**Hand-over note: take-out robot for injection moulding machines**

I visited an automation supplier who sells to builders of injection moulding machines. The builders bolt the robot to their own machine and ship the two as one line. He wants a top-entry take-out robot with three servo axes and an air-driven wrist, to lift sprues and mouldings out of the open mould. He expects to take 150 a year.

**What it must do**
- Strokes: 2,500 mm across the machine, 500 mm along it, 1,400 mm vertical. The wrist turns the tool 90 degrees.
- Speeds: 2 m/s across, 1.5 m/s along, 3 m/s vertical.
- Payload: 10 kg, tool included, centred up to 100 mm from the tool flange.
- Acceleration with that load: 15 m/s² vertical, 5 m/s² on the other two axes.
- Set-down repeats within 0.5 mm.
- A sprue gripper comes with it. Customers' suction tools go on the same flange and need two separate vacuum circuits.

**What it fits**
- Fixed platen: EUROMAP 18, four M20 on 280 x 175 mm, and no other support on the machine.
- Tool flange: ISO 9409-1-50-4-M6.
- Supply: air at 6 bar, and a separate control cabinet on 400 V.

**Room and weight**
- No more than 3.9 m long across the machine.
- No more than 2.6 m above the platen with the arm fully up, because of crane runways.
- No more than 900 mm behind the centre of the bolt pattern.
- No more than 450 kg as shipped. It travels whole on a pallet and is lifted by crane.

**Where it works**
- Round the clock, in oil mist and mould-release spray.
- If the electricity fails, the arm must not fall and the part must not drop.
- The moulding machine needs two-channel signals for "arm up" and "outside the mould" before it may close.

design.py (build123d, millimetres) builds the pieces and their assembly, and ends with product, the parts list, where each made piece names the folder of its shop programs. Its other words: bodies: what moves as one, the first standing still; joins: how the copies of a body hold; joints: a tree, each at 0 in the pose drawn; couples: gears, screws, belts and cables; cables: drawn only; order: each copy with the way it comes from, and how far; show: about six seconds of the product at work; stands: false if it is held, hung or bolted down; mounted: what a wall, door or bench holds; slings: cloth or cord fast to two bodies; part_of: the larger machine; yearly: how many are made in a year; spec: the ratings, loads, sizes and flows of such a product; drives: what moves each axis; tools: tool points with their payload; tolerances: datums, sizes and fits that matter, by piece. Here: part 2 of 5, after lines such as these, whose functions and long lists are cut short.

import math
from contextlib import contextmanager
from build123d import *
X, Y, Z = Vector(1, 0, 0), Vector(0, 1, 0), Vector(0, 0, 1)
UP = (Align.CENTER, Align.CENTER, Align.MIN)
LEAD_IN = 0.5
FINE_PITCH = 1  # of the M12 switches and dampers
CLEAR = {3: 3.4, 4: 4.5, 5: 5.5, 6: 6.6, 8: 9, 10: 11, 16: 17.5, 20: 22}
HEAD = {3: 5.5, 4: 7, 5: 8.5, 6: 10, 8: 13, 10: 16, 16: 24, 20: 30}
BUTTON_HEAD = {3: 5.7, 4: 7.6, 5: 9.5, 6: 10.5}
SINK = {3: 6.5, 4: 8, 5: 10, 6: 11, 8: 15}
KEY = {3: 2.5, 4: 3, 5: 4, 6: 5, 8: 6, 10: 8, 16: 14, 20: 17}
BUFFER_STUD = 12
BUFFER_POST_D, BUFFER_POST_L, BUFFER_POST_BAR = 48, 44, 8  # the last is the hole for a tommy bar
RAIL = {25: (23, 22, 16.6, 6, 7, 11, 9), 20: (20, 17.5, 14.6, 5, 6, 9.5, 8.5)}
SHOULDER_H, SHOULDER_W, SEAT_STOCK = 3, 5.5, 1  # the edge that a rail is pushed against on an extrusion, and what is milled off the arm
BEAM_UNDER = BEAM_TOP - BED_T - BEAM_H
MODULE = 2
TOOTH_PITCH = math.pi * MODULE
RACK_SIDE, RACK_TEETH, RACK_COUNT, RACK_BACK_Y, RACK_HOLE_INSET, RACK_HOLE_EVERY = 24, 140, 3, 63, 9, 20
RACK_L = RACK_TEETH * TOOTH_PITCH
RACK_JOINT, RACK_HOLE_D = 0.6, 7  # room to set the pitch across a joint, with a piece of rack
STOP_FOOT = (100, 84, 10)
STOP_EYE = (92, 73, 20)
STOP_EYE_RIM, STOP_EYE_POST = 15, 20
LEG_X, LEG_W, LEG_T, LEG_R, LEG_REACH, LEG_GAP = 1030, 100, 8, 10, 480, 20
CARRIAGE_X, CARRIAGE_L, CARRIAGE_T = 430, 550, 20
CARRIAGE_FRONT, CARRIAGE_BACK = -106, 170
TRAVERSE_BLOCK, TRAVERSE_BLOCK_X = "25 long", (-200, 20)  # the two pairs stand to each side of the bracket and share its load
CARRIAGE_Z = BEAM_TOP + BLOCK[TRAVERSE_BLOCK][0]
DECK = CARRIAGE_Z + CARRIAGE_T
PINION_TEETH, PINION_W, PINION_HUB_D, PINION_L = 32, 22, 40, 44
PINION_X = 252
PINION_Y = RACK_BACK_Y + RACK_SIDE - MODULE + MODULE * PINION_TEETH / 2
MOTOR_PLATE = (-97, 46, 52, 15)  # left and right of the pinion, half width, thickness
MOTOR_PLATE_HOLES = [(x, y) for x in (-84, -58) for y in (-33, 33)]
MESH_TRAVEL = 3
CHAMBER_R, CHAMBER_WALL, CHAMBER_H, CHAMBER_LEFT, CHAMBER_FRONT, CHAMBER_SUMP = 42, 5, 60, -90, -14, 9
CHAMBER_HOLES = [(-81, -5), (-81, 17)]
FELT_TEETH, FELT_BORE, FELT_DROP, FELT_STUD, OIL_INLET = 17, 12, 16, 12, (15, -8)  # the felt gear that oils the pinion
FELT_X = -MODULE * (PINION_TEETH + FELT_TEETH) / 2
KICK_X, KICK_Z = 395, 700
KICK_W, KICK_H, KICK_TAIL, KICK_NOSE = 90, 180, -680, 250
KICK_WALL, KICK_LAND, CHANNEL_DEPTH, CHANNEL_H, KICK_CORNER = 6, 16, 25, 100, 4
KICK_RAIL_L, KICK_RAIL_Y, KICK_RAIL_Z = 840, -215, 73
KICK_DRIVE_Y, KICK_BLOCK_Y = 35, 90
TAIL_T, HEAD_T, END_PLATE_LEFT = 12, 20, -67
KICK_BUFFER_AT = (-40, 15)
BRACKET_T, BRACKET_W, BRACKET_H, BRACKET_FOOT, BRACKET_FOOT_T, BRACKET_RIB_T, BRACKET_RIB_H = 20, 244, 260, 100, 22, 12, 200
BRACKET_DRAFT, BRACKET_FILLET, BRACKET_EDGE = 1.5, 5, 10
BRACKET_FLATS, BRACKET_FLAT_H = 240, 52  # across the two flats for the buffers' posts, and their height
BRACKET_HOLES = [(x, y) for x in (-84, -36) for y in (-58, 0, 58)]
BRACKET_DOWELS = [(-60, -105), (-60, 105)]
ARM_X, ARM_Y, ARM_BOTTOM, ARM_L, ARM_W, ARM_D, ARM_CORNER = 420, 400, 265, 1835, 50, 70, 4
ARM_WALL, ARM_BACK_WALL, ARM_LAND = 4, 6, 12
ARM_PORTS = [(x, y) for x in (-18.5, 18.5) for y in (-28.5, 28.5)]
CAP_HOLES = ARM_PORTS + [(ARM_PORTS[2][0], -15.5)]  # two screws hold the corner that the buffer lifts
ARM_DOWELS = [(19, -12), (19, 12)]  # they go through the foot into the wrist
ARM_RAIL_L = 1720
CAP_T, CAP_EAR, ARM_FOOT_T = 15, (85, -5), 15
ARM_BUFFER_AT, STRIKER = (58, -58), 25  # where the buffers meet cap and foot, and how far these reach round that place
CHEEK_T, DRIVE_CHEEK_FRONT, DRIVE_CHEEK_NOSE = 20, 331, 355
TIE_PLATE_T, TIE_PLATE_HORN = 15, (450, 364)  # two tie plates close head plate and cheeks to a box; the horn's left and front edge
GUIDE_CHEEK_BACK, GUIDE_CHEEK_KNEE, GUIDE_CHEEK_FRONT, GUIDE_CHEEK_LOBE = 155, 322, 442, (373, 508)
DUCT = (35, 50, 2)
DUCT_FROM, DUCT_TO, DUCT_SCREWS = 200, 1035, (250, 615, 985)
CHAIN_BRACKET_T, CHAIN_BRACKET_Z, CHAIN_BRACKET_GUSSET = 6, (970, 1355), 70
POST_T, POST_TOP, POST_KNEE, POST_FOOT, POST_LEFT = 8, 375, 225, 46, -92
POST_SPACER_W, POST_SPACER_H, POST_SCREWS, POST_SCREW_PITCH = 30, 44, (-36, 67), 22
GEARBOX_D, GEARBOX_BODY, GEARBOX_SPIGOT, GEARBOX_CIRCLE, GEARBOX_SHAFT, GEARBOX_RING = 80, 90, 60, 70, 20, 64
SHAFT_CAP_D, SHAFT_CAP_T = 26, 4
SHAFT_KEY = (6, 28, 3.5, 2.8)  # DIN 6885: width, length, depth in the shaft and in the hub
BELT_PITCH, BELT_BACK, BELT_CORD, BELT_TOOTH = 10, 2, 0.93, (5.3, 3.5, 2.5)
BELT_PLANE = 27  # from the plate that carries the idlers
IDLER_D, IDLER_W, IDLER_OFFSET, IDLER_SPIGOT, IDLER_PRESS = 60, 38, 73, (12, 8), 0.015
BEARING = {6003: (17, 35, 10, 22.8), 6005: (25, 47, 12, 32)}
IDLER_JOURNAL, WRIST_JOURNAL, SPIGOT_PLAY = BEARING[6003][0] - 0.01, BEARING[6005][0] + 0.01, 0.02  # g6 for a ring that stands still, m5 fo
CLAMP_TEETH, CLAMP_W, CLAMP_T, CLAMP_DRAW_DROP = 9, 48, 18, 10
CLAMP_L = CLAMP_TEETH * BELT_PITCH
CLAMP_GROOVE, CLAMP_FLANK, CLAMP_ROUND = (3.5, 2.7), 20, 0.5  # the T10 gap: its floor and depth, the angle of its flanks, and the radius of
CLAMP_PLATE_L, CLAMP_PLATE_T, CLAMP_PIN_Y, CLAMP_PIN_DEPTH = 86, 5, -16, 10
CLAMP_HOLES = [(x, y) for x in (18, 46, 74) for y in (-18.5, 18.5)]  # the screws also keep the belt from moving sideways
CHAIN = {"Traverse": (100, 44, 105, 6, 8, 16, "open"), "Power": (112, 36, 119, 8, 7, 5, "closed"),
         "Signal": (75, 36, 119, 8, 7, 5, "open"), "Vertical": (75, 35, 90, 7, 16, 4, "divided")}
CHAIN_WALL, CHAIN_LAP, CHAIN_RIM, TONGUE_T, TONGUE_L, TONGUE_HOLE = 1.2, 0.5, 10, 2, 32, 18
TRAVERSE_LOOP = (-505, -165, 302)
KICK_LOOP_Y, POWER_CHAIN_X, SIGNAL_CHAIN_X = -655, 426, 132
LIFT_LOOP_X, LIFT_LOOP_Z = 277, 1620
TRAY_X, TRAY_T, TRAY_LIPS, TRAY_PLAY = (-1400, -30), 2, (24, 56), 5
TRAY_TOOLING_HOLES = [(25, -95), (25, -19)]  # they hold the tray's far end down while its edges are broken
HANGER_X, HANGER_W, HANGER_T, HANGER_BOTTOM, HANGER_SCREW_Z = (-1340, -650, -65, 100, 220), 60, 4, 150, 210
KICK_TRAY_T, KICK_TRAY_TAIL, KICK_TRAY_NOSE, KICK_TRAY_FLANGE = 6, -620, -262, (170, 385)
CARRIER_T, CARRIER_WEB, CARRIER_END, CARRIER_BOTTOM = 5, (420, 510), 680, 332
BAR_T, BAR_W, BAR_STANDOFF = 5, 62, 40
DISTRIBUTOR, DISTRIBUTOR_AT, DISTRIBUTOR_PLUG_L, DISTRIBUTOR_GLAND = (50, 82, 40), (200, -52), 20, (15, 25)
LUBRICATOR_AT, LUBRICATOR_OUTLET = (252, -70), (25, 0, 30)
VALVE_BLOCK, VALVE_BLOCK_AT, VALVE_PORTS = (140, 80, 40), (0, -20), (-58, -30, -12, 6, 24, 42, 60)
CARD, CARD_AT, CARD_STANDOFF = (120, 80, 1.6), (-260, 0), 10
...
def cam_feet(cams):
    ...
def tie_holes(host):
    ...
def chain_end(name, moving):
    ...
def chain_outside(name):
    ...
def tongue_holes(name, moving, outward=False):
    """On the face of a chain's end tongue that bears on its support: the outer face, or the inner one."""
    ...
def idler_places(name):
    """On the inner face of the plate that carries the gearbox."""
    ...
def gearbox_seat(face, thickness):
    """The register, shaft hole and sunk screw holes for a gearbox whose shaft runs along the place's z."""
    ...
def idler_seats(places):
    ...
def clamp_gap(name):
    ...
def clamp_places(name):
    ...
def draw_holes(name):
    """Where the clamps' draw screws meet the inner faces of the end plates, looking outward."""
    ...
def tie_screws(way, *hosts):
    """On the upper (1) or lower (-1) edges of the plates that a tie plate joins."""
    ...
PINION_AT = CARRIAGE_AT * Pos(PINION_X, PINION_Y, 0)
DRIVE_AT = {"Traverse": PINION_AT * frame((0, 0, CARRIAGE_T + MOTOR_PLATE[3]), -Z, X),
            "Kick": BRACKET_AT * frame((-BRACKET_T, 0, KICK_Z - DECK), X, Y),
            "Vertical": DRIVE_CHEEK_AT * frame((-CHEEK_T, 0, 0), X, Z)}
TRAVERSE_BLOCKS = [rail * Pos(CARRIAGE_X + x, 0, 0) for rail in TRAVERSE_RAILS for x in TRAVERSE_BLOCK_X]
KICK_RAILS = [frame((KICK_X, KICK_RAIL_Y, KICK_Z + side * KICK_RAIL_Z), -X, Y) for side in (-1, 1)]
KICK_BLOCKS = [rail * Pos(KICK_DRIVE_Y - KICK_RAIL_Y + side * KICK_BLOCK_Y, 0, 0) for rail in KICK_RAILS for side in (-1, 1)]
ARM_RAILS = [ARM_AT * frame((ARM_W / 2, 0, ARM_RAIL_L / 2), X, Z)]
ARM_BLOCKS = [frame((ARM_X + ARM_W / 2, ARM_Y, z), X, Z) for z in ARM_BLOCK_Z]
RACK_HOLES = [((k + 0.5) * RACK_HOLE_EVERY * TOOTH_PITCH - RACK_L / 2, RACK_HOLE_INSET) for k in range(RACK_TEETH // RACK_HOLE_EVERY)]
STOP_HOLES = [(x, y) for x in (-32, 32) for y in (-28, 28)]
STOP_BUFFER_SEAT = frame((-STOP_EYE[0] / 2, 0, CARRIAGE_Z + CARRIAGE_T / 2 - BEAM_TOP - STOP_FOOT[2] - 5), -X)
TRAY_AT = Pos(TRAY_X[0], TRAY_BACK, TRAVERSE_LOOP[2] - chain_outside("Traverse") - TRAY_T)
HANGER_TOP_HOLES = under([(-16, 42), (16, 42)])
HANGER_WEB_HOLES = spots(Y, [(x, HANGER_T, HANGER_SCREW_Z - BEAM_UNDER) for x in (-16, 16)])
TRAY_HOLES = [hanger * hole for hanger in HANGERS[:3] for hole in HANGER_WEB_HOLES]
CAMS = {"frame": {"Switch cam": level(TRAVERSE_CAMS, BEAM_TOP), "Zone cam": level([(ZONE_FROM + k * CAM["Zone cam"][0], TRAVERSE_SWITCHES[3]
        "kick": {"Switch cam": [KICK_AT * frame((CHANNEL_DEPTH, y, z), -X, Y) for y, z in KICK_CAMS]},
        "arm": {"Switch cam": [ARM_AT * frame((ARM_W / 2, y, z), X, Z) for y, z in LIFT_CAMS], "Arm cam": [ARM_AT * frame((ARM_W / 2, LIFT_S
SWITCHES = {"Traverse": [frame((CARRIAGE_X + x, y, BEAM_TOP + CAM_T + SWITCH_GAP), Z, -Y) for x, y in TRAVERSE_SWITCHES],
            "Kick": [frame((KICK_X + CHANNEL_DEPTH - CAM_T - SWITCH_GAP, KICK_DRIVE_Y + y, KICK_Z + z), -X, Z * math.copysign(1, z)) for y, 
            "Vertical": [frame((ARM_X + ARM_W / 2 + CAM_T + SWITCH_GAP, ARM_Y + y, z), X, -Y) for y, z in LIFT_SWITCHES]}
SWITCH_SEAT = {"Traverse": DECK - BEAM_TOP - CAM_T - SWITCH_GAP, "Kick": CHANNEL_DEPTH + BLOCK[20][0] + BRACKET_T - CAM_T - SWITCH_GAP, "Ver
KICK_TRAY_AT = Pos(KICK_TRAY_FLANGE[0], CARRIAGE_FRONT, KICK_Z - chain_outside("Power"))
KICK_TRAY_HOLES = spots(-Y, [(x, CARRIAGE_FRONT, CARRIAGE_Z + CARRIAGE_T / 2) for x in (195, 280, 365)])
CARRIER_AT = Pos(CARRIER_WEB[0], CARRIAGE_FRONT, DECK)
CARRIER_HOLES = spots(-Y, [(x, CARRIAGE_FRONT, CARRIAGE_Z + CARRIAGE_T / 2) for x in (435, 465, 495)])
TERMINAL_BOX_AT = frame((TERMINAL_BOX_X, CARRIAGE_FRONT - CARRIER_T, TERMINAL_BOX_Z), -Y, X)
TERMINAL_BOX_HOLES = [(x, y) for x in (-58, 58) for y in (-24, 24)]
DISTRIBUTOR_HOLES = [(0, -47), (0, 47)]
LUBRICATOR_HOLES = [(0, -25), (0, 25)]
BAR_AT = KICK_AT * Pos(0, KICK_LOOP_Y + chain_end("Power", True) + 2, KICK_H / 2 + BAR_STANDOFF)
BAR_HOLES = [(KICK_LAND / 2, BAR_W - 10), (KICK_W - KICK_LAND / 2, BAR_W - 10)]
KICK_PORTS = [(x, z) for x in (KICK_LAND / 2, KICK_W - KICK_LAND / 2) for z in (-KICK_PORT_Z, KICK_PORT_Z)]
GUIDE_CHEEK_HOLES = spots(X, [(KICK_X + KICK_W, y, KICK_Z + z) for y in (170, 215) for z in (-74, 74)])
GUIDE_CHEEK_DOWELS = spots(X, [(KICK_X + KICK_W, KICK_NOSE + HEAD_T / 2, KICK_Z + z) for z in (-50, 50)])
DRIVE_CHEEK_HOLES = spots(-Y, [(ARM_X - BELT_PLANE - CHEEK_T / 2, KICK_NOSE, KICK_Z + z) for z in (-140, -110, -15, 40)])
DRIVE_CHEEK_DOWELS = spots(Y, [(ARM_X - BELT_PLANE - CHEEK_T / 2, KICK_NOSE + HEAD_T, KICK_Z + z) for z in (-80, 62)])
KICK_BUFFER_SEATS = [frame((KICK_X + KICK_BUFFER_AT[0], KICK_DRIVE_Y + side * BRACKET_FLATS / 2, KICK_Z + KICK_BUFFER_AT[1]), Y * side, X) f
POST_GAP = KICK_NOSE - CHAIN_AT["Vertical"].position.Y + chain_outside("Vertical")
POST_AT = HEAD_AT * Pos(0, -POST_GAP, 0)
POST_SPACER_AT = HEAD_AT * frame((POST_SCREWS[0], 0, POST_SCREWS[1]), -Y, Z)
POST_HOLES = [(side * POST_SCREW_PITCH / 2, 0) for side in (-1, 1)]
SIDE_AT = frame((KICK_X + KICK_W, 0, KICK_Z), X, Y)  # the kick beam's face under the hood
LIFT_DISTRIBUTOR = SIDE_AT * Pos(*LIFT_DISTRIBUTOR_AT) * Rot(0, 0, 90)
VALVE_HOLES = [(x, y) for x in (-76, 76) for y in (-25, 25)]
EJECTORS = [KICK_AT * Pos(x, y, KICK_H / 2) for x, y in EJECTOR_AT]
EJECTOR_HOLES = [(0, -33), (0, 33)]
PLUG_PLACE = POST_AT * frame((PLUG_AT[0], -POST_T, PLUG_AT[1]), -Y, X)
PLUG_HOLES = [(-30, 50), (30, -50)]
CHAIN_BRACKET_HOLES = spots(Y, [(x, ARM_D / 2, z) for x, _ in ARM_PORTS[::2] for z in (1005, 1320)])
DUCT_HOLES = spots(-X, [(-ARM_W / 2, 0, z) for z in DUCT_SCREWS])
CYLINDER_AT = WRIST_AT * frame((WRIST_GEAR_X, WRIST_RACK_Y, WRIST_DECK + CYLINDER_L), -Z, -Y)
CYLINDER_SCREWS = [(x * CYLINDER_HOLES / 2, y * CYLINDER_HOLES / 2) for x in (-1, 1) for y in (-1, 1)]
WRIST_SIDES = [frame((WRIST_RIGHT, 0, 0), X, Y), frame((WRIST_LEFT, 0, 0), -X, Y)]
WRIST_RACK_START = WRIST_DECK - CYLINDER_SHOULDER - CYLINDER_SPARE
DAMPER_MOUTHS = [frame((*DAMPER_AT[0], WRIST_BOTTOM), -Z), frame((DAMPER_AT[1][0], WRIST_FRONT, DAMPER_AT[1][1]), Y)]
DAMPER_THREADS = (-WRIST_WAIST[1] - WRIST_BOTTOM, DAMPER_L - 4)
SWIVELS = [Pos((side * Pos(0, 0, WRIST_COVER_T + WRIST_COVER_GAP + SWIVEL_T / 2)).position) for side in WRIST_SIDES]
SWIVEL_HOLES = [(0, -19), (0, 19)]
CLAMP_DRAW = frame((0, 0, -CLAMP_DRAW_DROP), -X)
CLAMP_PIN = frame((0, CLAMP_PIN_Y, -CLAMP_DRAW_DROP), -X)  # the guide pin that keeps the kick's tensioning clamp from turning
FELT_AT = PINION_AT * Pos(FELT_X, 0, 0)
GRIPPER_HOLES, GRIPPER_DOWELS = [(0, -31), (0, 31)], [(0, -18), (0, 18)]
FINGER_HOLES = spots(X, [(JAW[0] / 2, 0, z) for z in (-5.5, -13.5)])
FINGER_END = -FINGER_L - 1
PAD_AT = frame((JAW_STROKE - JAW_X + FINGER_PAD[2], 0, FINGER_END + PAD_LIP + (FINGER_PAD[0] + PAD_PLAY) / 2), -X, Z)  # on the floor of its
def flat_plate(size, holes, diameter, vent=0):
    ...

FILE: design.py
def make_rack():
    with BuildPart() as rack:
        with BuildSketch() as gaps:
            rack_gaps([k * TOOTH_PITCH - RACK_L / 2 for k in range(RACK_TEETH + 1)], RACK_SIDE - MODULE, 1)
        Box(RACK_L - RACK_JOINT, RACK_SIDE, RACK_SIDE, align=(Align.CENTER, Align.MIN, Align.MIN))
        extrude(amount=RACK_SIDE, mode=Mode.SUBTRACT)
        drill(level(RACK_HOLES, RACK_SIDE), RACK_HOLE_D, RACK_SIDE)
    return rack.part


def make_stop_foot():
    return flat_plate(STOP_FOOT, STOP_HOLES, CLEAR[10])


def make_stop_eye():
    half, height, rim = STOP_EYE[0] / 2, STOP_EYE[1], STOP_EYE_RIM
    with BuildPart() as eye:
        with BuildSketch(Plane.XZ):
            outline([(-half, 0), (half, 0), (half, height, 55), (-half, height, 20)])
            outline([(STOP_EYE_POST - half, rim, 6), (half - rim, rim, 6), (half - rim, height - rim, 36), (STOP_EYE_POST - half, height - rim, 12)], Mode.SUBTRACT)
        extrude(amount=STOP_EYE[2] / 2, both=True)
        drill([STOP_BUFFER_SEAT], 8, STOP_EYE_POST)
    return eye.part


def make_traverse_tray():
    width, half = CHAIN["Traverse"][0] + 2 * (TRAY_PLAY + TRAY_T), TRAY_T / 2
    with BuildPart() as tray:
        with BuildSketch(Plane.YZ):
            folded([(half - width, TRAY_LIPS[0]), (half - width, half), (-half, half), (-half, TRAY_LIPS[1])], TRAY_T, TRAY_T)
        extrude(amount=TRAY_X[1] - TRAY_X[0])
        drill(seen_from(TRAY_AT, lifted(TRAY_HOLES, -HANGER_T) + tongue_holes("Traverse", False)) + level(TRAY_TOOLING_HOLES, TRAY_T), CLEAR[5], TRAY_T)
    return tray.part


def make_hanger():
    half = HANGER_T / 2
    with BuildPart() as hanger:
        with BuildSketch(Plane.YZ):
            folded([(half, HANGER_BOTTOM - BEAM_UNDER), (half, -half), (HANGER_W, -half)], HANGER_T, HANGER_T)
        extrude(amount=HANGER_W / 2, both=True)
        drill(opposite(HANGER_TOP_HOLES), CLEAR[6], HANGER_T)
        drill(HANGER_WEB_HOLES, CLEAR[5], HANGER_T)
    return hanger.part


def flat_cam(piece):
    with BuildPart() as cam:
        Box(CAM[piece][0], CAM_W, CAM_T, align=UP)
        countersink(level([(x, 0) for x in cam_holes(piece)], CAM_T), 4, CAM_T)
    return cam.part


def make_switch_cam():
    return flat_cam("Switch cam")


def make_arm_cam():
    return flat_cam("Arm cam")


def make_zone_cam():
    return flat_cam("Zone cam")


# ---------------------------------------------------------------- carriage

def make_carriage_plate():
    half, notch = CARRIAGE_L / 2, PINION_HUB_D / 2 + 6
    with BuildPart() as plate:
        with BuildSketch():
            outline([(-half, CARRIAGE_FRONT, 6), (half, CARRIAGE_FRONT, 6), (half, PINION_Y - notch, 4), (PINION_X - notch, PINION_Y - notch, notch - 1),
                     (PINION_X - notch, PINION_Y + notch, notch - 1), (half, PINION_Y + notch, 4), (half, CARRIAGE_BACK, 6), (-half + 80, CARRIAGE_BACK, 20), (-half, CARRIAGE_BACK - 80, 20)])
        extrude(amount=CARRIAGE_T)
        here = lambda places: seen_from(CARRIAGE_AT, places)
        counterbore(here(lifted(block_holes(TRAVERSE_BLOCKS, TRAVERSE_BLOCK), CARRIAGE_T)), 6, 7, CARRIAGE_T)
        counterbore(here(within(BRACKET_AT, under(BRACKET_HOLES, -CARRIAGE_T))), 8, 9, CARRIAGE_T)
        hole_and_slot(here(within(BRACKET_AT, level(BRACKET_DOWELS))), 8, CARRIAGE_T)
        drill(here(within(PINION_AT, level(MOTOR_PLATE_HOLES, CARRIAGE_T))), 8, CARRIAGE_T)
        tap(here(within(PINION_AT, under(CHAMBER_HOLES))), 5, 12)
        tap(here(opposite([FELT_AT])), 8, FELT_STUD + 2)
        drill(level(TRAVERSE_SWITCHES, CARRIAGE_T), 12, CARRIAGE_T)  # M12 x 1
        for (x, y), holes in ((DISTRIBUTOR_AT, DISTRIBUTOR_HOLES), (LUBRICATOR_AT, LUBRICATOR_HOLES)):
            tap(within(Pos(x, y, CARRIAGE_T), level(holes)), 5, 12)
        tap(here(KICK_TRAY_HOLES + CARRIER_HOLES), 6, 18)
    return plate.part


def bracket_casting(stock=0):
    """The carriage bracket as it is cast, with stock on the faces for the blocks and for the carriage plate. It parts at the blocks' face."""
    slope, half, inner = math.tan(math.radians(BRACKET_DRAFT)), BRACKET_W / 2, BRACKET_FOOT - BRACKET_T
    lean = lambda x: (stock - x) * slope
    with BuildPart() as casting:
        with BuildSketch(Plane.XZ):  # upright and foot
            under_foot = -stock - lean(-BRACKET_FOOT) if stock else 0
            outline([(stock, under_foot), (stock, BRACKET_H + stock * slope), (-BRACKET_T, BRACKET_H - BRACKET_T * slope, 3), (-BRACKET_T, BRACKET_FOOT_T + inner * slope, BRACKET_FILLET),
                     (-BRACKET_FOOT, BRACKET_FOOT_T, 3), (-BRACKET_FOOT, -stock)])
        extrude(amount=half + stock, both=True)
        with BuildSketch(Plane.XZ) as gusset:
            outline([(-BRACKET_T / 2, BRACKET_FOOT_T / 2), (-BRACKET_T / 2, BRACKET_RIB_H), (-BRACKET_T, BRACKET_RIB_H), (BRACKET_EDGE - BRACKET_FOOT, BRACKET_FOOT_T), (BRACKET_EDGE - BRACKET_FOOT, BRACKET_FOOT_T / 2)])
        with BuildSketch(Plane.XY) as ribs:  # seen from above, with their draft
            with Locations((0, KICK_BLOCK_Y), (0, -KICK_BLOCK_Y)):
                outline([(x, side * (BRACKET_RIB_T / 2 + (x + BRACKET_T) * slope)) for x, side in ((0, -1), (0, 1), (-BRACKET_FOOT, 1), (-BRACKET_FOOT, -1))])
        add(extrude(gusset.sketch, amount=half, both=True, mode=Mode.PRIVATE) & extrude(ribs.sketch, amount=BRACKET_H, mode=Mode.PRIVATE))
        flanks = [face for face in casting.faces() if abs(abs(face.center().Y) - KICK_BLOCK_Y) < BRACKET_RIB_T and abs(face.normal_at().Y) > 0.99]
        fillet([edge for flank in flanks for edge in flank.edges().sort_by(SortBy.LENGTH)[:-1]], 3)
        with BuildSketch(Plane.XY.offset(-BRACKET_T)) as sides:
            outline([(x, side * (half + x * slope)) for x, side in ((stock, -1), (stock, 1), (-BRACKET_FOOT, 1), (-BRACKET_FOOT, -1))])
        extrude(sides.sketch, amount=2 * BRACKET_H, mode=Mode.INTERSECT)
    return casting.part


def make_carriage_bracket():
    here = lambda places: seen_from(BRACKET_AT, places)
    with BuildPart() as bracket:
        add(bracket_casting())
        gearbox_seat(here([DRIVE_AT["Kick"]])[0], BRACKET_T)
        idler_seats(here(idler_places("Kick")))
        drill(here(opposite(block_holes(KICK_BLOCKS, 20))), CLEAR[5], BRACKET_T)
        drill(here(lifted(SWITCHES["Kick"], SWITCH_SEAT["Kick"])), 12, BRACKET_T)  # M12 x 1
        tap(under(BRACKET_HOLES), 8, 16)
        seat(under(BRACKET_DOWELS), 8, 13)
        with Locations(*here(KICK_BUFFER_SEATS)):
            Box(2 * BRACKET_FOOT, BRACKET_FLAT_H, BRACKET_W - BRACKET_FLATS, align=UP, mode=Mode.SUBTRACT)
        tap(here(KICK_BUFFER_SEATS), 10, BUFFER_STUD + 3)
    return bracket.part


def make_motor_plate():
    left, right, half, thickness = MOTOR_PLATE
    with BuildPart() as plate:
        with BuildSketch():
            outline([(left, -half, 6), (right, -half, 20), (right, half, 20), (left, half, 6)])
            with Locations(*MOTOR_PLATE_HOLES):  # the slots set the mesh
                SlotCenterToCenter(MESH_TRAVEL, CLEAR[8], rotation=90, mode=Mode.SUBTRACT)
        extrude(amount=thickness)
        gearbox_seat(frame((0, 0, thickness), -Z, X), thickness)
    return plate.part


def make_traverse_pinion():
    with BuildPart() as pinion:
        with BuildSketch(Plane.XY.offset(PINION_L - PINION_W)):
            gear(PINION_TEETH)
        extrude(amount=PINION_W)
        rod(PINION_HUB_D, 0, PINION_L - PINION_W)
        seat(under([(0, 0)]), GEARBOX_SHAFT, PINION_L)
        block((0, GEARBOX_SHAFT / 2 + SHAFT_KEY[3]), (-SHAFT_KEY[0] / 2, SHAFT_KEY[0] / 2), (0, PINION_L), Mode.SUBTRACT)
    return pinion.part


def make_lubricant_chamber():
    room, floor = CHAMBER_R - CHAMBER_WALL, CHAMBER_WALL - CHAMBER_H
    with BuildPart() as chamber:
        with BuildSketch():
            outline([(CHAMBER_LEFT, CHAMBER_FRONT, 3), (CHAMBER_R, CHAMBER_FRONT, 3), (CHAMBER_R, CHAMBER_R, CHAMBER_R), (CHAMBER_LEFT, CHAMBER_R, 20)])
        extrude(amount=-CHAMBER_H)
        drill(level([(0, 0)]), 2 * room, -floor)
        drill(level([(FELT_X, 0)]), MODULE * (FELT_TEETH + 5), -floor)
        block((CHAMBER_LEFT + 3, room), (CHAMBER_FRONT, CHAMBER_FRONT + 3), (floor, floor + CHAMBER_SUMP))  # the lip keeps spent oil in
        counterbore(under(CHAMBER_HOLES, -CHAMBER_H), 5, CHAMBER_H - 15, CHAMBER_H)
        drill(spots(Y, [(FELT_X, CHAMBER_R, OIL_INLET[1])]), LEAD_D + 1, CHAMBER_R)
    return chamber.part


def make_chain_carrier():
    here = lambda places: seen_from(CARRIER_AT, places)
    start = TRAVERSE_LOOP[0] + chain_end("Traverse", True) + 2 - CARRIER_WEB[0]
    shelf = TRAVERSE_LOOP[2] + chain_outside("Traverse") - TONGUE_T - DECK
    tip = TRAVERSE_LOOP[1] - CHAIN["Traverse"][0] / 2 - CARRIAGE_FRONT
    web, end, bottom, shoulder = CARRIER_WEB[1] - CARRIER_WEB[0], CARRIER_END - CARRIER_WEB[0], CARRIER_BOTTOM - DECK, shelf - 4 * CARRIER_T
    with BuildPart() as carrier:
        with BuildSketch(Plane.XZ):
            outline([(start, bottom, 10), (end, bottom, 10), (end, shoulder, 10), (web, shoulder, 20), (web, 0, 5), (0, 0, 5), (0, shoulder, 6), (start, shoulder)])
        extrude(amount=CARRIER_T)
        with BuildSketch(Plane.YZ.offset(start)):
            folded([(-CARRIER_T / 2, shoulder), (-CARRIER_T / 2, shelf - CARRIER_T / 2), (tip, shelf - CARRIER_T / 2)], CARRIER_T, CARRIER_T)
        extrude(amount=TONGUE_L)
        drill(here(opposite(CARRIER_HOLES)), CLEAR[6], CARRIER_T)
        drill(here(tongue_holes("Traverse", True, True) + within(TERMINAL_BOX_AT, level(TERMINAL_BOX_HOLES))), 5, CARRIER_T)
        drill(here(tie_holes("Chain carrier")), 4, CARRIER_T)
    return carrier.part


def make_kick_tray():
    t, flange = KICK_TRAY_T, KICK_TRAY_FLANGE[1] - KICK_TRAY_FLANGE[0]
    left = SIGNAL_CHAIN_X - CHAIN["Signal"][0] / 2 - KICK_TRAY_FLANGE[0]
    right = POWER_CHAIN_X + CHAIN["Power"][0] / 2 - KICK_TRAY_FLANGE[0]
    tail, nose = KICK_TRAY_TAIL - CARRIAGE_FRONT, KICK_TRAY_NOSE - CARRIAGE_FRONT
    with BuildPart() as tray:
        with BuildSketch():
            outline([(left, tail, 10), (right, tail, 10), (right, nose, 10), (left, nose, 10)])
        extrude(amount=-t)
        with BuildSketch(Plane.YZ):
            folded([(nose, -t / 2), (-t / 2, -t / 2), (-t / 2, CARRIAGE_Z - KICK_TRAY_AT.position.Z)], t, t)
        extrude(amount=flange)
        with BuildSketch():
            with Locations((flange / 2, (tail + nose) / 2)):
                RectangleRounded(flange - 70, nose - tail - 70, 25)
        extrude(amount=-t, mode=Mode.SUBTRACT)
        drill(seen_from(KICK_TRAY_AT, opposite(KICK_TRAY_HOLES)), CLEAR[6], t)
        drill(seen_from(KICK_TRAY_AT, tongue_holes("Power", False) + tongue_holes("Signal", False)), 5, t)
        drill(seen_from(KICK_TRAY_AT, tie_holes("Kick tray")), 4, t)
    return tray.part


# ---------------------------------------------------------------- belt drives

def make_shaft_cap():
    with BuildPart() as cap:
        rod(SHAFT_CAP_D, 0, SHAFT_CAP_T)
        drill(level([(0, 0)], SHAFT_CAP_T), CLEAR[6], SHAFT_CAP_T)
    return cap.part


def make_idler():
    _, outside, width, _ = BEARING[6003]
    rim, bore, web, c = IDLER_D / 2, (outside - IDLER_PRESS) / 2, outside / 2 - 2.5, LEAD_IN
    half = [(web, width), (bore, width), (bore, c), (bore + c, 0), (rim - c, 0), (rim, c)]
    with BuildPart() as idler:
        turned(half + [(r, IDLER_W - z) for r, z in half[::-1]])
    return idler.part


def make_idler_pin():
    journal, spigot, c = IDLER_JOURNAL / 2, (IDLER_SPIGOT[0] - SPIGOT_PLAY) / 2, LEAD_IN
    collar, clip = BELT_PLANE - IDLER_W / 2, BELT_PLANE + IDLER_W / 2
    with BuildPart() as pin:  # the groove takes a DIN 471 circlip 17 x 1
        turned([(0, -IDLER_SPIGOT[1]), (spigot - c, -IDLER_SPIGOT[1]), (spigot, c - IDLER_SPIGOT[1]), (spigot, 0), (11, 0), (11, collar), (journal, collar), (journal, clip),
                (8.1, clip), (8.1, clip + 1.1), (journal, clip + 1.1), (journal, clip + 3.5 - c), (journal - c, clip + 3.5), (0, clip + 3.5)])
        tap(under([(0, 0)], -IDLER_SPIGOT[1]), 8, 18)
    return pin.part


def clamp_section():
    """As it is extruded, with the belt's tooth gaps."""
    (floor, depth), lean = CLAMP_GROOVE, math.tan(math.radians(CLAMP_FLANK))
    gap = [(side * (floor / 2 + rise * lean), rise - depth, CLAMP_ROUND) for side, rise in ((-1, depth), (-1, 0), (1, 0), (1, depth))]
    teeth = [((k + 0.5) * BELT_PITCH + x, z, r) for k in range(CLAMP_TEETH) for x, z, r in gap]
    with BuildSketch() as section:
        outline([(0, 0, CLAMP_ROUND), *teeth, (CLAMP_L, 0, CLAMP_ROUND), (CLAMP_L, -CLAMP_T, CLAMP_ROUND), (0, -CLAMP_T, CLAMP_ROUND)])
    return section.sketch


def make_belt_clamp():
    with BuildPart() as clamp:
        extrude(Plane.XZ * clamp_section(), amount=CLAMP_W / 2, both=True)
        drill(level(CLAMP_HOLES), 4, CLAMP_T)
        tap([CLAMP_DRAW], 8, 24)
        seat([CLAMP_PIN], 6, CLAMP_PIN_DEPTH + 1)
    return clamp.part


def make_clamp_plate():
    with BuildPart() as plate:
        with BuildSketch():
            outline([(1, -CLAMP_W / 2, 2), (CLAMP_PLATE_L, -CLAMP_W / 2, 2), (CLAMP_PLATE_L, CLAMP_W / 2, 2), (1, CLAMP_W / 2, 2)])
        extrude(amount=CLAMP_PLATE_T)
        countersink(level(CLAMP_HOLES, CLAMP_PLATE_T), 4, CLAMP_PLATE_T)
    return plate.part


def make_buffer_post():
    rim, c = BUFFER_POST_D / 2, LEAD_IN
    with BuildPart() as post:
        turned([(0, -BUFFER_STUD), (4, -BUFFER_STUD), (5, 1 - BUFFER_STUD), (5, -3), (3.9, -3), (3.9, 0), (rim - c, 0), (rim, c), (rim, BUFFER_POST_L - c), (rim - c, BUFFER_POST_L), (0, BUFFER_POST_L)])
        tap(level([(0, 0)], BUFFER_POST_L), 10, BUFFER_STUD + 3)
        drill(spots(X, [(rim, 0, 12)]), BUFFER_POST_BAR, BUFFER_POST_D)
    return post.part


# ---------------------------------------------------------------- kick unit

def kick_section():
    """As it is extruded."""
    top, lip, wall, r = KICK_H / 2, CHANNEL_H / 2, KICK_WALL, KICK_CORNER
    mirrored = lambda half: half + [(x, -z, radius) for x, z, radius in half[::-1]]
    with BuildSketch() as section:
        outline(mirrored([(CHANNEL_DEPTH, lip, 2), (-SHOULDER_H, lip, 2), (-SHOULDER_H, top, 2), (KICK_W, top, r)]))
        outline(mirrored([(CHANNEL_DEPTH + wall, lip + wall, r), (KICK_LAND, lip + wall, 2), (KICK_LAND, top - wall, r), (KICK_W - KICK_LAND, top - wall, r),
                          (KICK_W - KICK_LAND, lip + 2 * wall, 2), (KICK_W - wall, lip + 2 * wall, 2)]), Mode.SUBTRACT)
    return section.sketch


def make_kick_beam():
    here = lambda places: seen_from(KICK_AT, places)
    with BuildPart() as beam:
        extrude(Plane.XZ.offset(-KICK_NOSE) * kick_section(), amount=KICK_NOSE - KICK_TAIL)
        for side in (-1, 1):  # the rails' seats, each with its shoulder
            block((-SHOULDER_H, 0), (KICK_TAIL, KICK_NOSE), (side * (KICK_RAIL_Z - RAIL[20][0] / 2), side * KICK_H / 2), Mode.SUBTRACT)
        drill(here(rail_feet(KICK_RAILS, KICK_RAIL_L)), 5, KICK_LAND)
        drill(here(cam_feet(CAMS["kick"]) + tie_holes("Kick beam") + [ejector * hole for ejector in EJECTORS for hole in level(EJECTOR_HOLES)]), 4, KICK_WALL)
        drill(here(GUIDE_CHEEK_HOLES), 8, KICK_LAND)
        drill(here(within(SIDE_AT, level(HOOD_HOLES)) + within(LIFT_DISTRIBUTOR, level(DISTRIBUTOR_HOLES))), 5, KICK_WALL)
        drill(here(within(SIDE_AT * Pos(*VALVE_BLOCK_AT), level(VALVE_HOLES))), 4, KICK_WALL)
        drill(here(within(SIDE_AT * Pos(*CARD_AT), level(CARD_HOLES))), 3, KICK_WALL)
        tap(here(within(BAR_AT, level(BAR_HOLES, -BAR_STANDOFF))), 6, 12)
        tap(spots(Y, [(x, KICK_NOSE, z) for x, z in KICK_PORTS]) + spots(-Y, [(x, KICK_TAIL, z) for x, z in KICK_PORTS]), 6, 18)
    return beam.part


def make_tail_plate():
    top, left = KICK_H / 2, DRIVE_CHEEK_AT.position.X - CHEEK_T - KICK_X
    with BuildPart() as plate:
        with BuildSketch(Plane.XZ):
            outline([(left, -top, 6), (KICK_W, -top, KICK_CORNER), (KICK_W, top, KICK_CORNER), (left, top, 10), (END_PLATE_LEFT, KICK_BUFFER_AT[1] + 20, 20), (END_PLATE_LEFT, KICK_BUFFER_AT[1] - 20, 20), (left, -70, 20)])
        extrude(amount=TAIL_T)
        counterbore(spots(-Y, [(x, -TAIL_T, z) for x, z in KICK_PORTS]), 6, 6, TAIL_T)
        drill(seen_from(TAIL_AT, lifted(draw_holes("Kick")[1:], TAIL_T)), CLEAR[8], TAIL_T)
        drill(seen_from(TAIL_AT, lifted([clamp_places("Kick")[1] * CLAMP_PIN], clamp_gap("Kick") + TAIL_T)), 6.2, TAIL_T)
    return plate.part


def tie_threads(station, host):
    tap(seen_from(station, tie_screws(1, host) + tie_screws(-1, host)), 6, 14)


def make_head_plate():
    here = lambda places: seen_from(HEAD_AT, places)
    top, bottom, left = HEAD_TOP - KICK_Z, HEAD_BOTTOM - KICK_Z, DRIVE_CHEEK_AT.position.X - CHEEK_T - KICK_X
    with BuildPart() as plate:
        with BuildSketch(Plane.XZ):
            outline([(left, bottom), (KICK_W, bottom), (KICK_W, top), (END_PLATE_LEFT, top, 10), (END_PLATE_LEFT, KICK_BUFFER_AT[1] - 20, 20), (left, -70, 20)])
        extrude(amount=-HEAD_T)
        counterbore(spots(Y, [(x, HEAD_T, z) for x, z in KICK_PORTS]), 6, 7, HEAD_T)
        counterbore(here(lifted(draw_holes("Kick")[:1], HEAD_T)), 8, 9, HEAD_T)
        counterbore(here(DRIVE_CHEEK_HOLES), 6, 7, HEAD_T)
        hole_and_slot(here(DRIVE_CHEEK_DOWELS), 6, HEAD_T)
        seat(here(GUIDE_CHEEK_DOWELS), 8, 13)
        drill(here(within(POST_SPACER_AT, level(POST_HOLES))), 6, HEAD_T)
        tie_threads(HEAD_AT, "Head plate")
    return plate.part

def make_drive_cheek():
    here, (_, y, z) = lambda places: seen_from(DRIVE_CHEEK_AT, places), DRIVE_CHEEK_AT.position
    back, front, nose = KICK_NOSE + HEAD_T - y, DRIVE_CHEEK_FRONT - y, DRIVE_CHEEK_NOSE - y
    with BuildPart() as cheek:
        with BuildSketch(Plane.YZ):
            outline([(back, HEAD_BOTTOM - z), (front, HEAD_BOTTOM - z), (front, -IDLER_OFFSET, 20), (nose, -GEARBOX_CIRCLE / 2, 20), (nose, GEARBOX_CIRCLE / 2, 20), (front, IDLER_OFFSET, 20),
                     (front, HEAD_TOP - z), (back, HEAD_TOP - z)])
        extrude(amount=-CHEEK_T)
        gearbox_seat(here([DRIVE_AT["Vertical"]])[0], CHEEK_T)
        idler_seats(here(idler_places("Vertical")))
        tap(here(lifted(DRIVE_CHEEK_HOLES, -HEAD_T)), 6, 15)
        seat(here(opposite(DRIVE_CHEEK_DOWELS)), 6, 11)
        tie_threads(DRIVE_CHEEK_AT, "Drive cheek")
    return cheek.part


def make_guide_cheek():
    here = lambda places: seen_from(GUIDE_CHEEK_AT, places)
    back, knee, front, lobe = (y - ARM_Y for y in (GUIDE_CHEEK_BACK, GUIDE_CHEEK_KNEE, GUIDE_CHEEK_FRONT, GUIDE_CHEEK_LOBE[0]))
    half, bottom, lowest = KICK_H / 2, HEAD_BOTTOM - KICK_Z, GUIDE_CHEEK_LOBE[1] - KICK_Z
    with BuildPart() as cheek:
        with BuildSketch(Plane.YZ):
            outline([(back, -half, 6), (knee, -half, 15), (knee, bottom), (lobe, bottom, 8.5), (lobe, lowest, 6), (front, lowest, 6), (front, half, 20), (back, half, 6)])
        extrude(amount=CHEEK_T)
        counterbore(here(lifted(GUIDE_CHEEK_HOLES, CHEEK_T)), 8, 9, CHEEK_T)
        counterbore(here(lifted(block_holes(ARM_BLOCKS, 25), CHEEK_T)), 6, 7, CHEEK_T)
        hole_and_slot(here(opposite(GUIDE_CHEEK_DOWELS)), 8, CHEEK_T)
        drill(here(lifted(SWITCHES["Vertical"], SWITCH_SEAT["Vertical"])), 12, CHEEK_T)  # M12 x 1
        tie_threads(GUIDE_CHEEK_AT, "Guide cheek")
    return cheek.part


def tie_plate(way):
    """Its horn lies on the guide cheek's edge, and carries a buffer."""
    left, inner, outer, horn = (x - ARM_X for x in (DRIVE_CHEEK_AT.position.X - CHEEK_T, KICK_X + KICK_W, KICK_X + KICK_W + CHEEK_T, TIE_PLATE_HORN[0]))
    back, front, knee, tip = (y - ARM_Y for y in (KICK_NOSE, DRIVE_CHEEK_FRONT, GUIDE_CHEEK_KNEE, TIE_PLATE_HORN[1]))
    with BuildPart() as plate:
        with BuildSketch():
            outline([(left, back, 4), (inner, back, 4), (inner, knee, 8.5), (outer, knee, 4), (outer, tip, 4), (horn, tip, 10), (horn, front, 8.5), (left, front, 4)])
        extrude(amount=way * TIE_PLATE_T)
        counterbore(seen_from(TIE_PLATE_AT[way], lifted(tie_screws(way), TIE_PLATE_T)), 6, 7, TIE_PLATE_T)
        drill(spots(Z * way, [(*ARM_BUFFER_AT, way * TIE_PLATE_T)]), 10, TIE_PLATE_T)
    return plate.part


def make_upper_tie_plate():
    return tie_plate(1)


def make_lower_tie_plate():
    return tie_plate(-1)


def make_post_spacer():
    with BuildPart() as spacer:
        Box(POST_SPACER_H, POST_SPACER_W, POST_GAP, align=UP)
        drill(level(POST_HOLES, POST_GAP), CLEAR[6], POST_GAP)
    return spacer.part


def make_chain_post():
    left, right = (LIFT_LOOP_X - KICK_X + side * (CHAIN["Vertical"][0] / 2 + 10) for side in (-1, 1))
    with BuildPart() as post:
        with BuildSketch(Plane.XZ):
            outline([(left + 8, POST_TOP, 6), (left + 8, POST_KNEE, 20), (POST_LEFT, 110, 20), (POST_LEFT, POST_FOOT, 6), (-22, POST_FOOT, 4), (-22, 130, 20), (right, POST_KNEE - 20, 20), (right, POST_TOP, 6)])
        extrude(amount=POST_T)
        drill(seen_from(POST_AT, within(POST_SPACER_AT, under(POST_HOLES, POST_GAP))), CLEAR[6], POST_T)
        drill(seen_from(POST_AT, tongue_holes("Vertical", False)), 5, POST_T)
        drill(seen_from(POST_AT, within(PLUG_PLACE, level(PLUG_HOLES))), 4, POST_T)
    return post.part


def make_chain_bar():
    left = SIGNAL_CHAIN_X - CHAIN["Signal"][0] / 2 - KICK_X
    with BuildPart() as bar:
        with BuildSketch():
            outline([(left, 0, 3), (KICK_W - 1, 0, 3), (KICK_W - 1, BAR_W, 6), (-20, BAR_W, 20), (left, TONGUE_L, 3)])
        extrude(amount=BAR_T)
        drill(level(BAR_HOLES, BAR_T), CLEAR[6], BAR_T)
        drill(seen_from(BAR_AT, tongue_holes("Power", True, True) + tongue_holes("Signal", True, True)), 5, BAR_T)
    return bar.part


def hood_body(inset, start=0):
    """The hood as a solid, inset from its skin: each side is an arc that rises from the rim to the flat face."""
    points = [Vector(corner[:2]) for corner in HOOD_RIM]
    ways = [(b - a).normalized() for a, b in zip(points, points[1:] + points[:1])]
    depth = HOOD_DEPTH - inset - start
    with BuildPart() as body:
        for x in (start + depth * k for k in (0, 0.3, 0.55, 0.75, 0.9, 1)):
            steps = [math.sqrt(radius ** 2 - lean ** 2) - math.sqrt((radius - inset) ** 2 - (lean + x) ** 2) for radius, lean in HOOD_CROWN]
            corners = []
            for k, (point, corner) in enumerate(zip(points, HOOD_RIM)):
                before, after = ways[k - 1], ways[k]
                turn = before.cross(after).Z
                at = point + (after * steps[k - 1] - before * steps[k]) / turn
                corners.append((at.X, at.Y, corner[2] * (1 - x / 120) - math.copysign(inset * (0.8 + corner[2] / 200), turn)))
            with BuildSketch(Plane.YZ.offset(x)):
                outline(corners)
        loft()
        fillet(body.faces().sort_by(Axis.X)[-1].edges(), HOOD_BLEND - inset)
        with BuildSketch(Plane.XZ):
            for floor, foot, side in HOOD_CREASES:
                x, z = floor - inset, foot - side * inset * math.tan(math.radians(45 - HOOD_CREASE_DRAFT / 2))
                lean = side * HOOD_DEPTH * math.tan(math.radians(HOOD_CREASE_DRAFT))
                outline([(x, z, HOOD_CREASE_R + inset), (x + HOOD_DEPTH, z - lean), (x + HOOD_DEPTH, z + side * KICK_H), (x, z + side * KICK_H)])
        extrude(amount=KICK_NOSE - KICK_TAIL, both=True, mode=Mode.SUBTRACT)
    return body.part


def make_hood():
    with BuildPart() as hood:
        add(hood_body(0))
        add(hood_body(HOOD_T), mode=Mode.SUBTRACT)
        with BuildSketch(Plane.YZ):  # the notch for the guide cheek and the switch cables
            with Locations((HOOD_NOTCH_Y, 0)):
                RectangleRounded(*HOOD_NOTCH, align=(Align.MIN, Align.CENTER))
        extrude(amount=HOOD_NOTCH_DEPTH, mode=Mode.SUBTRACT)
        drill(spots(X, [(HOOD_DEPTH, y, z) for y, z in HOOD_HOLES]), HOOD_HOLE_D, HOOD_T)
    return hood.part


def make_signal_card():
    with BuildPart() as card:
        with BuildSketch():
            Rectangle(*CARD[:2])
        extrude(amount=CARD[2])
        drill(level(CARD_HOLES, CARD[2]), 3.2, CARD[2])
    return card.part


# ---------------------------------------------------------------- vertical arm

def arm_section():
    """As it is extruded, with stock on the rail's side."""
    side, face, land, edge = ARM_W / 2, ARM_D / 2, ARM_LAND, -RAIL[25][0] / 2
    half = [(side - land, face - ARM_WALL, 2), (land + 1 - side, face - ARM_WALL, 2), (land + 1 - side, face - land - 1, 2), (ARM_BACK_WALL - side, face - land - 1, 2)]
    raw, top, low, high = side + SEAT_STOCK, side + SHOULDER_H, edge - SHOULDER_W - SEAT_STOCK, edge + SEAT_STOCK
    with BuildSketch() as section:
        outline([(-side, face, ARM_CORNER), (-side, -face, ARM_CORNER), (raw, -face, 2), (raw, low), (top, low), (top, high), (raw, high), (raw, face, 2)])
        outline(half + [(x, -y, r) for x, y, r in half[::-1]], Mode.SUBTRACT)
    return section.sketch


def make_vertical_arm():
    edge = -RAIL[25][0] / 2
    with BuildPart() as arm:
        extrude(arm_section(), amount=ARM_L)
        for span in ((edge, ARM_D / 2), (-ARM_D / 2, edge - SHOULDER_W)):  # the seats for rail and cams, to each side of the shoulder
            block((ARM_W / 2, ARM_W / 2 + SHOULDER_H), span, (0, ARM_L), Mode.SUBTRACT)
        drill(seen_from(ARM_AT, rail_feet(ARM_RAILS, ARM_RAIL_L)), 6, ARM_LAND)
        tap(seen_from(ARM_AT, cam_feet(CAMS["arm"])), 4, 8)
        drill(DUCT_HOLES, 4, ARM_BACK_WALL)
        tap(CHAIN_BRACKET_HOLES, 5, 8)
        tap(level(CAP_HOLES, ARM_L) + under(ARM_PORTS), 6, 22)
        seat(under(ARM_DOWELS), 6, 14)
    return arm.part


def make_arm_cap():
    side, face, (x, y) = ARM_W / 2 + 2, ARM_D / 2 + 2, ARM_BUFFER_AT
    with BuildPart() as cap:
        with BuildSketch():
            outline([(-side, face, 4), (-side, -face, 4), (-14, -face - 20, 8), (x - STRIKER, y - STRIKER, 20), (CAP_EAR[0], y - STRIKER, STRIKER), (*CAP_EAR, 8), (side, face, 4)])
        extrude(amount=CAP_T)
        counterbore(level(CAP_HOLES, CAP_T), 6, 6, CAP_T)
        drill(seen_from(ARM_AT * Pos(0, 0, ARM_L), lifted(draw_holes("Vertical")[1:], CAP_T)), CLEAR[8], CAP_T)
    return cap.part


def make_arm_foot():
    left, (x, y) = -ARM_W / 2, ARM_BUFFER_AT
    with BuildPart() as foot:
        with BuildSketch():
            outline([(left, WRIST_FRONT, 4), (left, WRIST_BACK, 4), (x - STRIKER, y - STRIKER, 20), (x + STRIKER, y - STRIKER, STRIKER), (x + STRIKER, y + STRIKER, 20), (WRIST_RIGHT, WRIST_FRONT, 10)])
        extrude(amount=-ARM_FOOT_T)
        counterbore(under(ARM_PORTS, -ARM_FOOT_T), 6, 7, ARM_FOOT_T)
        counterbore(seen_from(ARM_AT, lifted(draw_holes("Vertical")[:1], ARM_FOOT_T)), 8, 8.5, ARM_FOOT_T)
        drill(level(WRIST_HOLES), 6, ARM_FOOT_T)
        seat(level(ARM_DOWELS), 6, ARM_FOOT_T)
    return foot.part


def make_cable_duct():
    depth, width, wall = DUCT
    with BuildPart() as duct:
        with BuildSketch():
            Rectangle(depth, width)
            Rectangle(depth - 2 * wall, width - 2 * wall, mode=Mode.SUBTRACT)
        extrude(amount=DUCT_TO - DUCT_FROM)
        drill(spots(X, [(depth / 2, 0, z - DUCT_FROM) for z in DUCT_SCREWS]), CLEAR[4], wall)
        drill(spots(-X, [(-depth / 2, 0, z - DUCT_FROM) for z in DUCT_SCREWS]), 10, wall)  # for the driver
    return duct.part


def make_chain_bracket():
    station = ARM_AT * Pos(0, ARM_D / 2, CHAIN_BRACKET_Z[0])
    left, right, height = LIFT_LOOP_X - ARM_X - CHAIN["Vertical"][0] / 2 - 4, ARM_W / 2 + 2, CHAIN_BRACKET_Z[1] - CHAIN_BRACKET_Z[0]
    with BuildPart() as bracket:
        with BuildSketch(Plane.XZ):
            outline([(right, 0, 4), (right, height, 4), (left, height, 8), (left, CHAIN_BRACKET_GUSSET, 8), (-ARM_W - 25, 0, 8)])
        extrude(amount=-CHAIN_BRACKET_T)
        drill(seen_from(station, within(ARM_AT, opposite(CHAIN_BRACKET_HOLES))), CLEAR[5], CHAIN_BRACKET_T)
        drill(seen_from(station, tongue_holes("Vertical", True)), 5, CHAIN_BRACKET_T)
    return bracket.part


# ---------------------------------------------------------------- wrist and gripper

def make_wrist_housing():
    (waist, half, r), cylinder = WRIST_WAIST, WRIST_AT.inverse() * CYLINDER_AT
    with BuildPart() as housing:
        with BuildSketch(Plane.YZ.offset(WRIST_LEFT)):
            outline([(WRIST_BACK, WRIST_BOTTOM), (WRIST_FRONT, WRIST_BOTTOM, WRIST_CORNER), (WRIST_FRONT, WRIST_DECK), (WRIST_BACK, WRIST_DECK),
                     (WRIST_BACK, half), (waist, half, r), (waist, -half, r), (WRIST_BACK, -half)])
        extrude(amount=WRIST_RIGHT - WRIST_LEFT)
        block((WRIST_STEP, WRIST_RIGHT), (WRIST_BACK, WRIST_FRONT), (WRIST_TOP, WRIST_DECK), Mode.SUBTRACT)  # for the arm's foot
        seat(WRIST_SIDES, BEARING[6005][1], (WRIST_RIGHT - WRIST_LEFT) / 2)
        seat(level([(WRIST_GEAR_X, WRIST_RACK_Y)], WRIST_DECK), WRIST_RACK_D, WRIST_DECK - WRIST_BOTTOM)
        tap([side * hole for side in WRIST_SIDES for hole in level(circle_of(WRIST_COVER_CIRCLE))], 4, 9)
        tap(within(cylinder, under(CYLINDER_SCREWS, CYLINDER_L)), 6, 14)
        with BuildSketch(Plane.XZ.offset(-WRIST_FRONT)):  # the pocket for the front screws
            with Locations((0, half)):
                RectangleRounded(WRIST_POCKET[0], WRIST_DECK - WRIST_BOTTOM, WRIST_POCKET[2], align=(Align.CENTER, Align.MAX))
        extrude(amount=WRIST_POCKET[1], mode=Mode.SUBTRACT)
        drill(level(WRIST_HOLES, WRIST_TOP), CLEAR[6], WRIST_TOP - half)
        drill(under(WRIST_HOLES[:2], WRIST_BOTTOM), SINK[6], -half - WRIST_BOTTOM)  # for the key
        seat(level(ARM_DOWELS, WRIST_TOP), 6, 14)
        drill(DAMPER_MOUTHS[:1], DAMPER_D, DAMPER_THREADS[0] + r)  # M12 x 1; its tail stands in the recess
        drill(DAMPER_MOUTHS[1:], DAMPER_D, DAMPER_THREADS[1])  # M12 x 1; a screwdriver reaches its tail from the back
        drill(DAMPER_MOUTHS[1:], DAMPER_D - FINE_PITCH, WRIST_FRONT - WRIST_BACK)
    return housing.part


def make_wrist_cover():
    with BuildPart() as cover:
        with BuildSketch():
            Circle(WRIST_COVER_D / 2)
            Circle(WRIST_COVER_BORE / 2, mode=Mode.SUBTRACT)
        extrude(amount=WRIST_COVER_T)
        countersink(level(circle_of(WRIST_COVER_CIRCLE), WRIST_COVER_T), 4, WRIST_COVER_T)
    return cover.part


def make_wrist_shaft():
    journal, spigot, c = WRIST_JOURNAL / 2, (SWIVEL_BORE - SPIGOT_PLAY) / 2, LEAD_IN
    shoulder, neck = -BEARING[6005][2], WRIST_COVER_T + WRIST_COVER_GAP
    end = [(15, shoulder), (journal, shoulder), (journal, neck - c), (journal - c, neck), (spigot, neck), (spigot, neck + SWIVEL_T - c), (spigot - c, neck + SWIVEL_T), (0, neck + SWIVEL_T)]  # from a side of the housing
    with BuildPart() as shaft:
        with BuildSketch(Plane.XY.offset(WRIST_GEAR_X)):
            gear(WRIST_TEETH)
        extrude(amount=WRIST_FACE / 2, both=True)
        turned([(r, WRIST_RIGHT + z) for r, z in end] + [(r, WRIST_LEFT - z) for r, z in end[::-1]])
        drill(spots(X, [(SWIVEL_BORE / 2, 0, swivel.position.X) for swivel in SWIVELS]), 6, SWIVEL_BORE)
    return shaft.part


def make_wrist_rack():
    r, length, pitch_line, c = WRIST_RACK_D / 2 - 0.03, WRIST_RACK_START - WRIST_RACK_END, -WRIST_RACK_Y - MODULE * WRIST_TEETH / 2, LEAD_IN
    with BuildPart() as rack:  # its M10 stud screws into the piston rod, with thread lock
        turned([(0, -14), (4, -14), (5, -13), (5, -3), (3.9, -3), (3.9, 0), (r - c, 0), (r, c), (r, length - c), (r - c, length), (0, length)])
        block((pitch_line + MODULE, r), (-r, r), (0, length), Mode.SUBTRACT)
        with BuildSketch(Plane.ZX):
            rack_gaps([WRIST_RACK_START - k * TOOTH_PITCH for k in WRIST_RACK_GAPS], pitch_line, 1)
        extrude(amount=r, both=True, mode=Mode.SUBTRACT)
    return rack.part


def make_swivel_cheek():
    half, r = SWIVEL_BASE / 2, SWIVEL_R
    with BuildPart() as cheek:
        with BuildSketch(Plane.YZ):
            outline([(-half, -SWIVEL_DROP), (half, -SWIVEL_DROP), (half, 12 - SWIVEL_DROP, 10), (r, -12, 10), (r, r, r - 2), (-r, r, r - 2), (-r, -12, 10), (-half, 12 - SWIVEL_DROP, 10)])
        extrude(amount=SWIVEL_T / 2, both=True)
        seat(spots(X, [(SWIVEL_T / 2, 0, 0)]) + spots(-X, [(-SWIVEL_T / 2, 0, 0)]), SWIVEL_BORE, SWIVEL_T / 2)
        drill(spots(Y, [(0, r, 0)]), 6, 2 * r)
        tap(under(SWIVEL_HOLES, -SWIVEL_DROP), 6, 14)
        seat(under([(0, 0)], -SWIVEL_DROP), 6, 13)
    return cheek.part


def make_tool_plate():
    with BuildPart() as plate:
        with BuildSketch():
            outline([(TOOL_PLATE[0][i], TOOL_PLATE[1][j], 4) for i, j in ((0, 0), (1, 0), (1, 1), (0, 1))])
        extrude(amount=TOOL_PLATE_T)
        seat(under([(0, 0)]), TOOL_REGISTER, TOOL_PLATE_T)  # ISO 9409-1-50-4-M6
        drill(under(circle_of(TOOL_CIRCLE)), 6, TOOL_PLATE_T)
        seat(under(circle_of(TOOL_CIRCLE, 1, 0)), 6, TOOL_PLATE_T)
        counterbore([swivel * hole for swivel in SWIVELS for hole in under(SWIVEL_HOLES)], 6, 6, TOOL_PLATE_T)
        hole_and_slot(lifted(SWIVELS, TOOL_PLATE_T), 6, TOOL_PLATE_T)
        drill(under(VACUUM_PORTS), 5, TOOL_PLATE_T)
    return plate.part


def make_gripper_adapter():
    rim, spigot, c = ADAPTER_D / 2, TOOL_REGISTER / 2 - 0.02, LEAD_IN
    with BuildPart() as adapter:
        turned([(0, -ADAPTER_T), (rim - c, -ADAPTER_T), (rim, c - ADAPTER_T), (rim, 0), (spigot, 0), (spigot, 4 - c), (spigot - c, 4), (0, 4)])
        counterbore(under(circle_of(TOOL_CIRCLE), -ADAPTER_T), 6, 6, ADAPTER_T)
        seat(level(circle_of(TOOL_CIRCLE, 1, 0)), 6, ADAPTER_T)
        drill(under(GRIPPER_HOLES, -ADAPTER_T), 6, ADAPTER_T)
        seat(under(GRIPPER_DOWELS, -ADAPTER_T), 6, GRIPPER_DOWEL_DEPTH + 1)
    return adapter.part


def make_gripper_finger():
    inner, face, (knee, shin) = JAW[0] / 2, PAD_AT.position.X - PAD_SEAT, FINGER_CRANK
    outer, back = inner + FINGER_T, face + FINGER_SHANK
    with BuildPart() as finger:
        with BuildSketch(Plane.XZ):
            outline([(inner, -1), (outer, -1), (outer, knee - 3, 10), (back, shin - 4, 10), (back, PAD_AT.position.Z, 20), (back - 3, FINGER_END, 2), (face, FINGER_END), (face, shin, 4), (inner, knee, 4)])
        extrude(amount=FINGER_W / 2, both=True)
        with Locations(PAD_AT):
            Box(FINGER_PAD[0] + PAD_PLAY, FINGER_W, PAD_SEAT, align=UP, mode=Mode.SUBTRACT)
        drill(opposite(FINGER_HOLES), CLEAR[4], FINGER_T)
    return finger.part


def make_finger_pad():
    with BuildPart() as pad:
        with BuildSketch():
            RectangleRounded(*FINGER_PAD[:2], 1)
        extrude(amount=FINGER_PAD[2])
    return pad.part


# ---------------------------------------------------------------- bought: fasteners and bearings

def hexagon(across, start, end, mode=Mode.ADD):
    with BuildSketch(Plane.XY.offset(start)) as section:
        RegularPolygon(across / 2, 6, major_radius=False)
    extrude(section.sketch, amount=end - start, mode=mode)


def shank(size, length):
    tip = min(size / 10, 0.6)
    return [(0, -length), (size / 2 - tip, -length), (size / 2, tip - length)]


def make_cap_screw(size, length):
    rim = HEAD[size] / 2
    with BuildPart() as screw:
        turned(shank(size, length) + [(size / 2, 0), (rim, 0), (rim, 0.9 * size), (rim - size / 12, size), (0, size)])
        hexagon(KEY[size], 0.45 * size, size, Mode.SUBTRACT)
    return screw.part


def make_button_screw(size, length):
    rim, height = BUTTON_HEAD[size] / 2, 0.55 * size
    with BuildPart() as screw:
        turned(shank(size, length) + [(size / 2, 0), (rim, 0), (rim, 0.15 * height), (0.85 * rim, 0.55 * height), (0.45 * rim, height), (0, height)])
        hexagon(0.6 * size, 0.3 * height, height, Mode.SUBTRACT)
    return screw.part


def make_countersunk_screw(size, length):
    with BuildPart() as screw:
        turned(shank(size, length) + [(size / 2, -0.62 * size), (1.12 * size, 0), (0, 0)])
        hexagon(KEY[size] - 0.5, -0.44 * size, 0, Mode.SUBTRACT)
    return screw.part


def make_pallet_bolt():
    with BuildPart() as bolt:
        turned([(0, -LEG_T), (5, -LEG_T), (5, 0), (12, 0), (12, 1.5), (9, 3), (0, 3)])
        hexagon(15, 3, 9)
    return bolt.part


def make_nut(size, across, height):
    with BuildPart() as nut:
        hexagon(across, 0, height)
        rod(size, 0, height, mode=Mode.SUBTRACT)
    return nut.part


def make_ring(bore, outside, width):
    """A washer, or one ring of a bearing."""
    with BuildPart() as ring:
        rod(outside, 0, width)
        rod(bore, 0, width, mode=Mode.SUBTRACT)
    return ring.part


def make_inner_ring(number):
    bore, _, width, land = BEARING[number]
    return make_ring(bore, land, width)


def make_outer_ring(number):
    _, outside, width, land = BEARING[number]
    shoulder, seal = outside / 2 - 2.5, land / 2 + 0.05
    with BuildPart() as ring:
        turned([(seal, 0.3), (shoulder, 0.3), (shoulder, 0), (outside / 2, 0), (outside / 2, width), (shoulder, width), (shoulder, width - 0.3), (seal, width - 0.3)])
    return ring.part


def make_unit_bearing(bore, outside, width):
    """A rolling bearing inside a motor or a gearbox."""
    inner, outer, step = bore / 2 + 0.02, outside / 2, (outside - bore) / 8
    half = [(inner, 0), (inner + step, 0), (inner + step, 1), (outer - step, 1), (outer - step, 0), (outer, 0)]
    with BuildPart() as bearing:
        turned(half + [(r, width - z) for r, z in half[::-1]])
    return bearing.part


def make_dowel(size, length):
    with BuildPart() as dowel:
        rod(size, 0, length)
        chamfer(dowel.edges().filter_by(GeomType.CIRCLE), size / 10)
    return dowel.part


def make_spring_pin():
    with BuildPart() as pin:
        turned([(1.8, 0), (2.4, 0), (3, -1.3), (3, 1.3 - 2 * SWIVEL_R), (2.4, -2 * SWIVEL_R), (1.8, -2 * SWIVEL_R)])
        block((-0.35, 0.35), (-3, 0), (0, -2 * SWIVEL_R), Mode.SUBTRACT)
    return pin.part


def make_parallel_key():
    with BuildPart() as key:
        with BuildSketch():
            SlotOverall(SHAFT_KEY[1], SHAFT_KEY[0])
        extrude(amount=SHAFT_KEY[0])
    return key.part
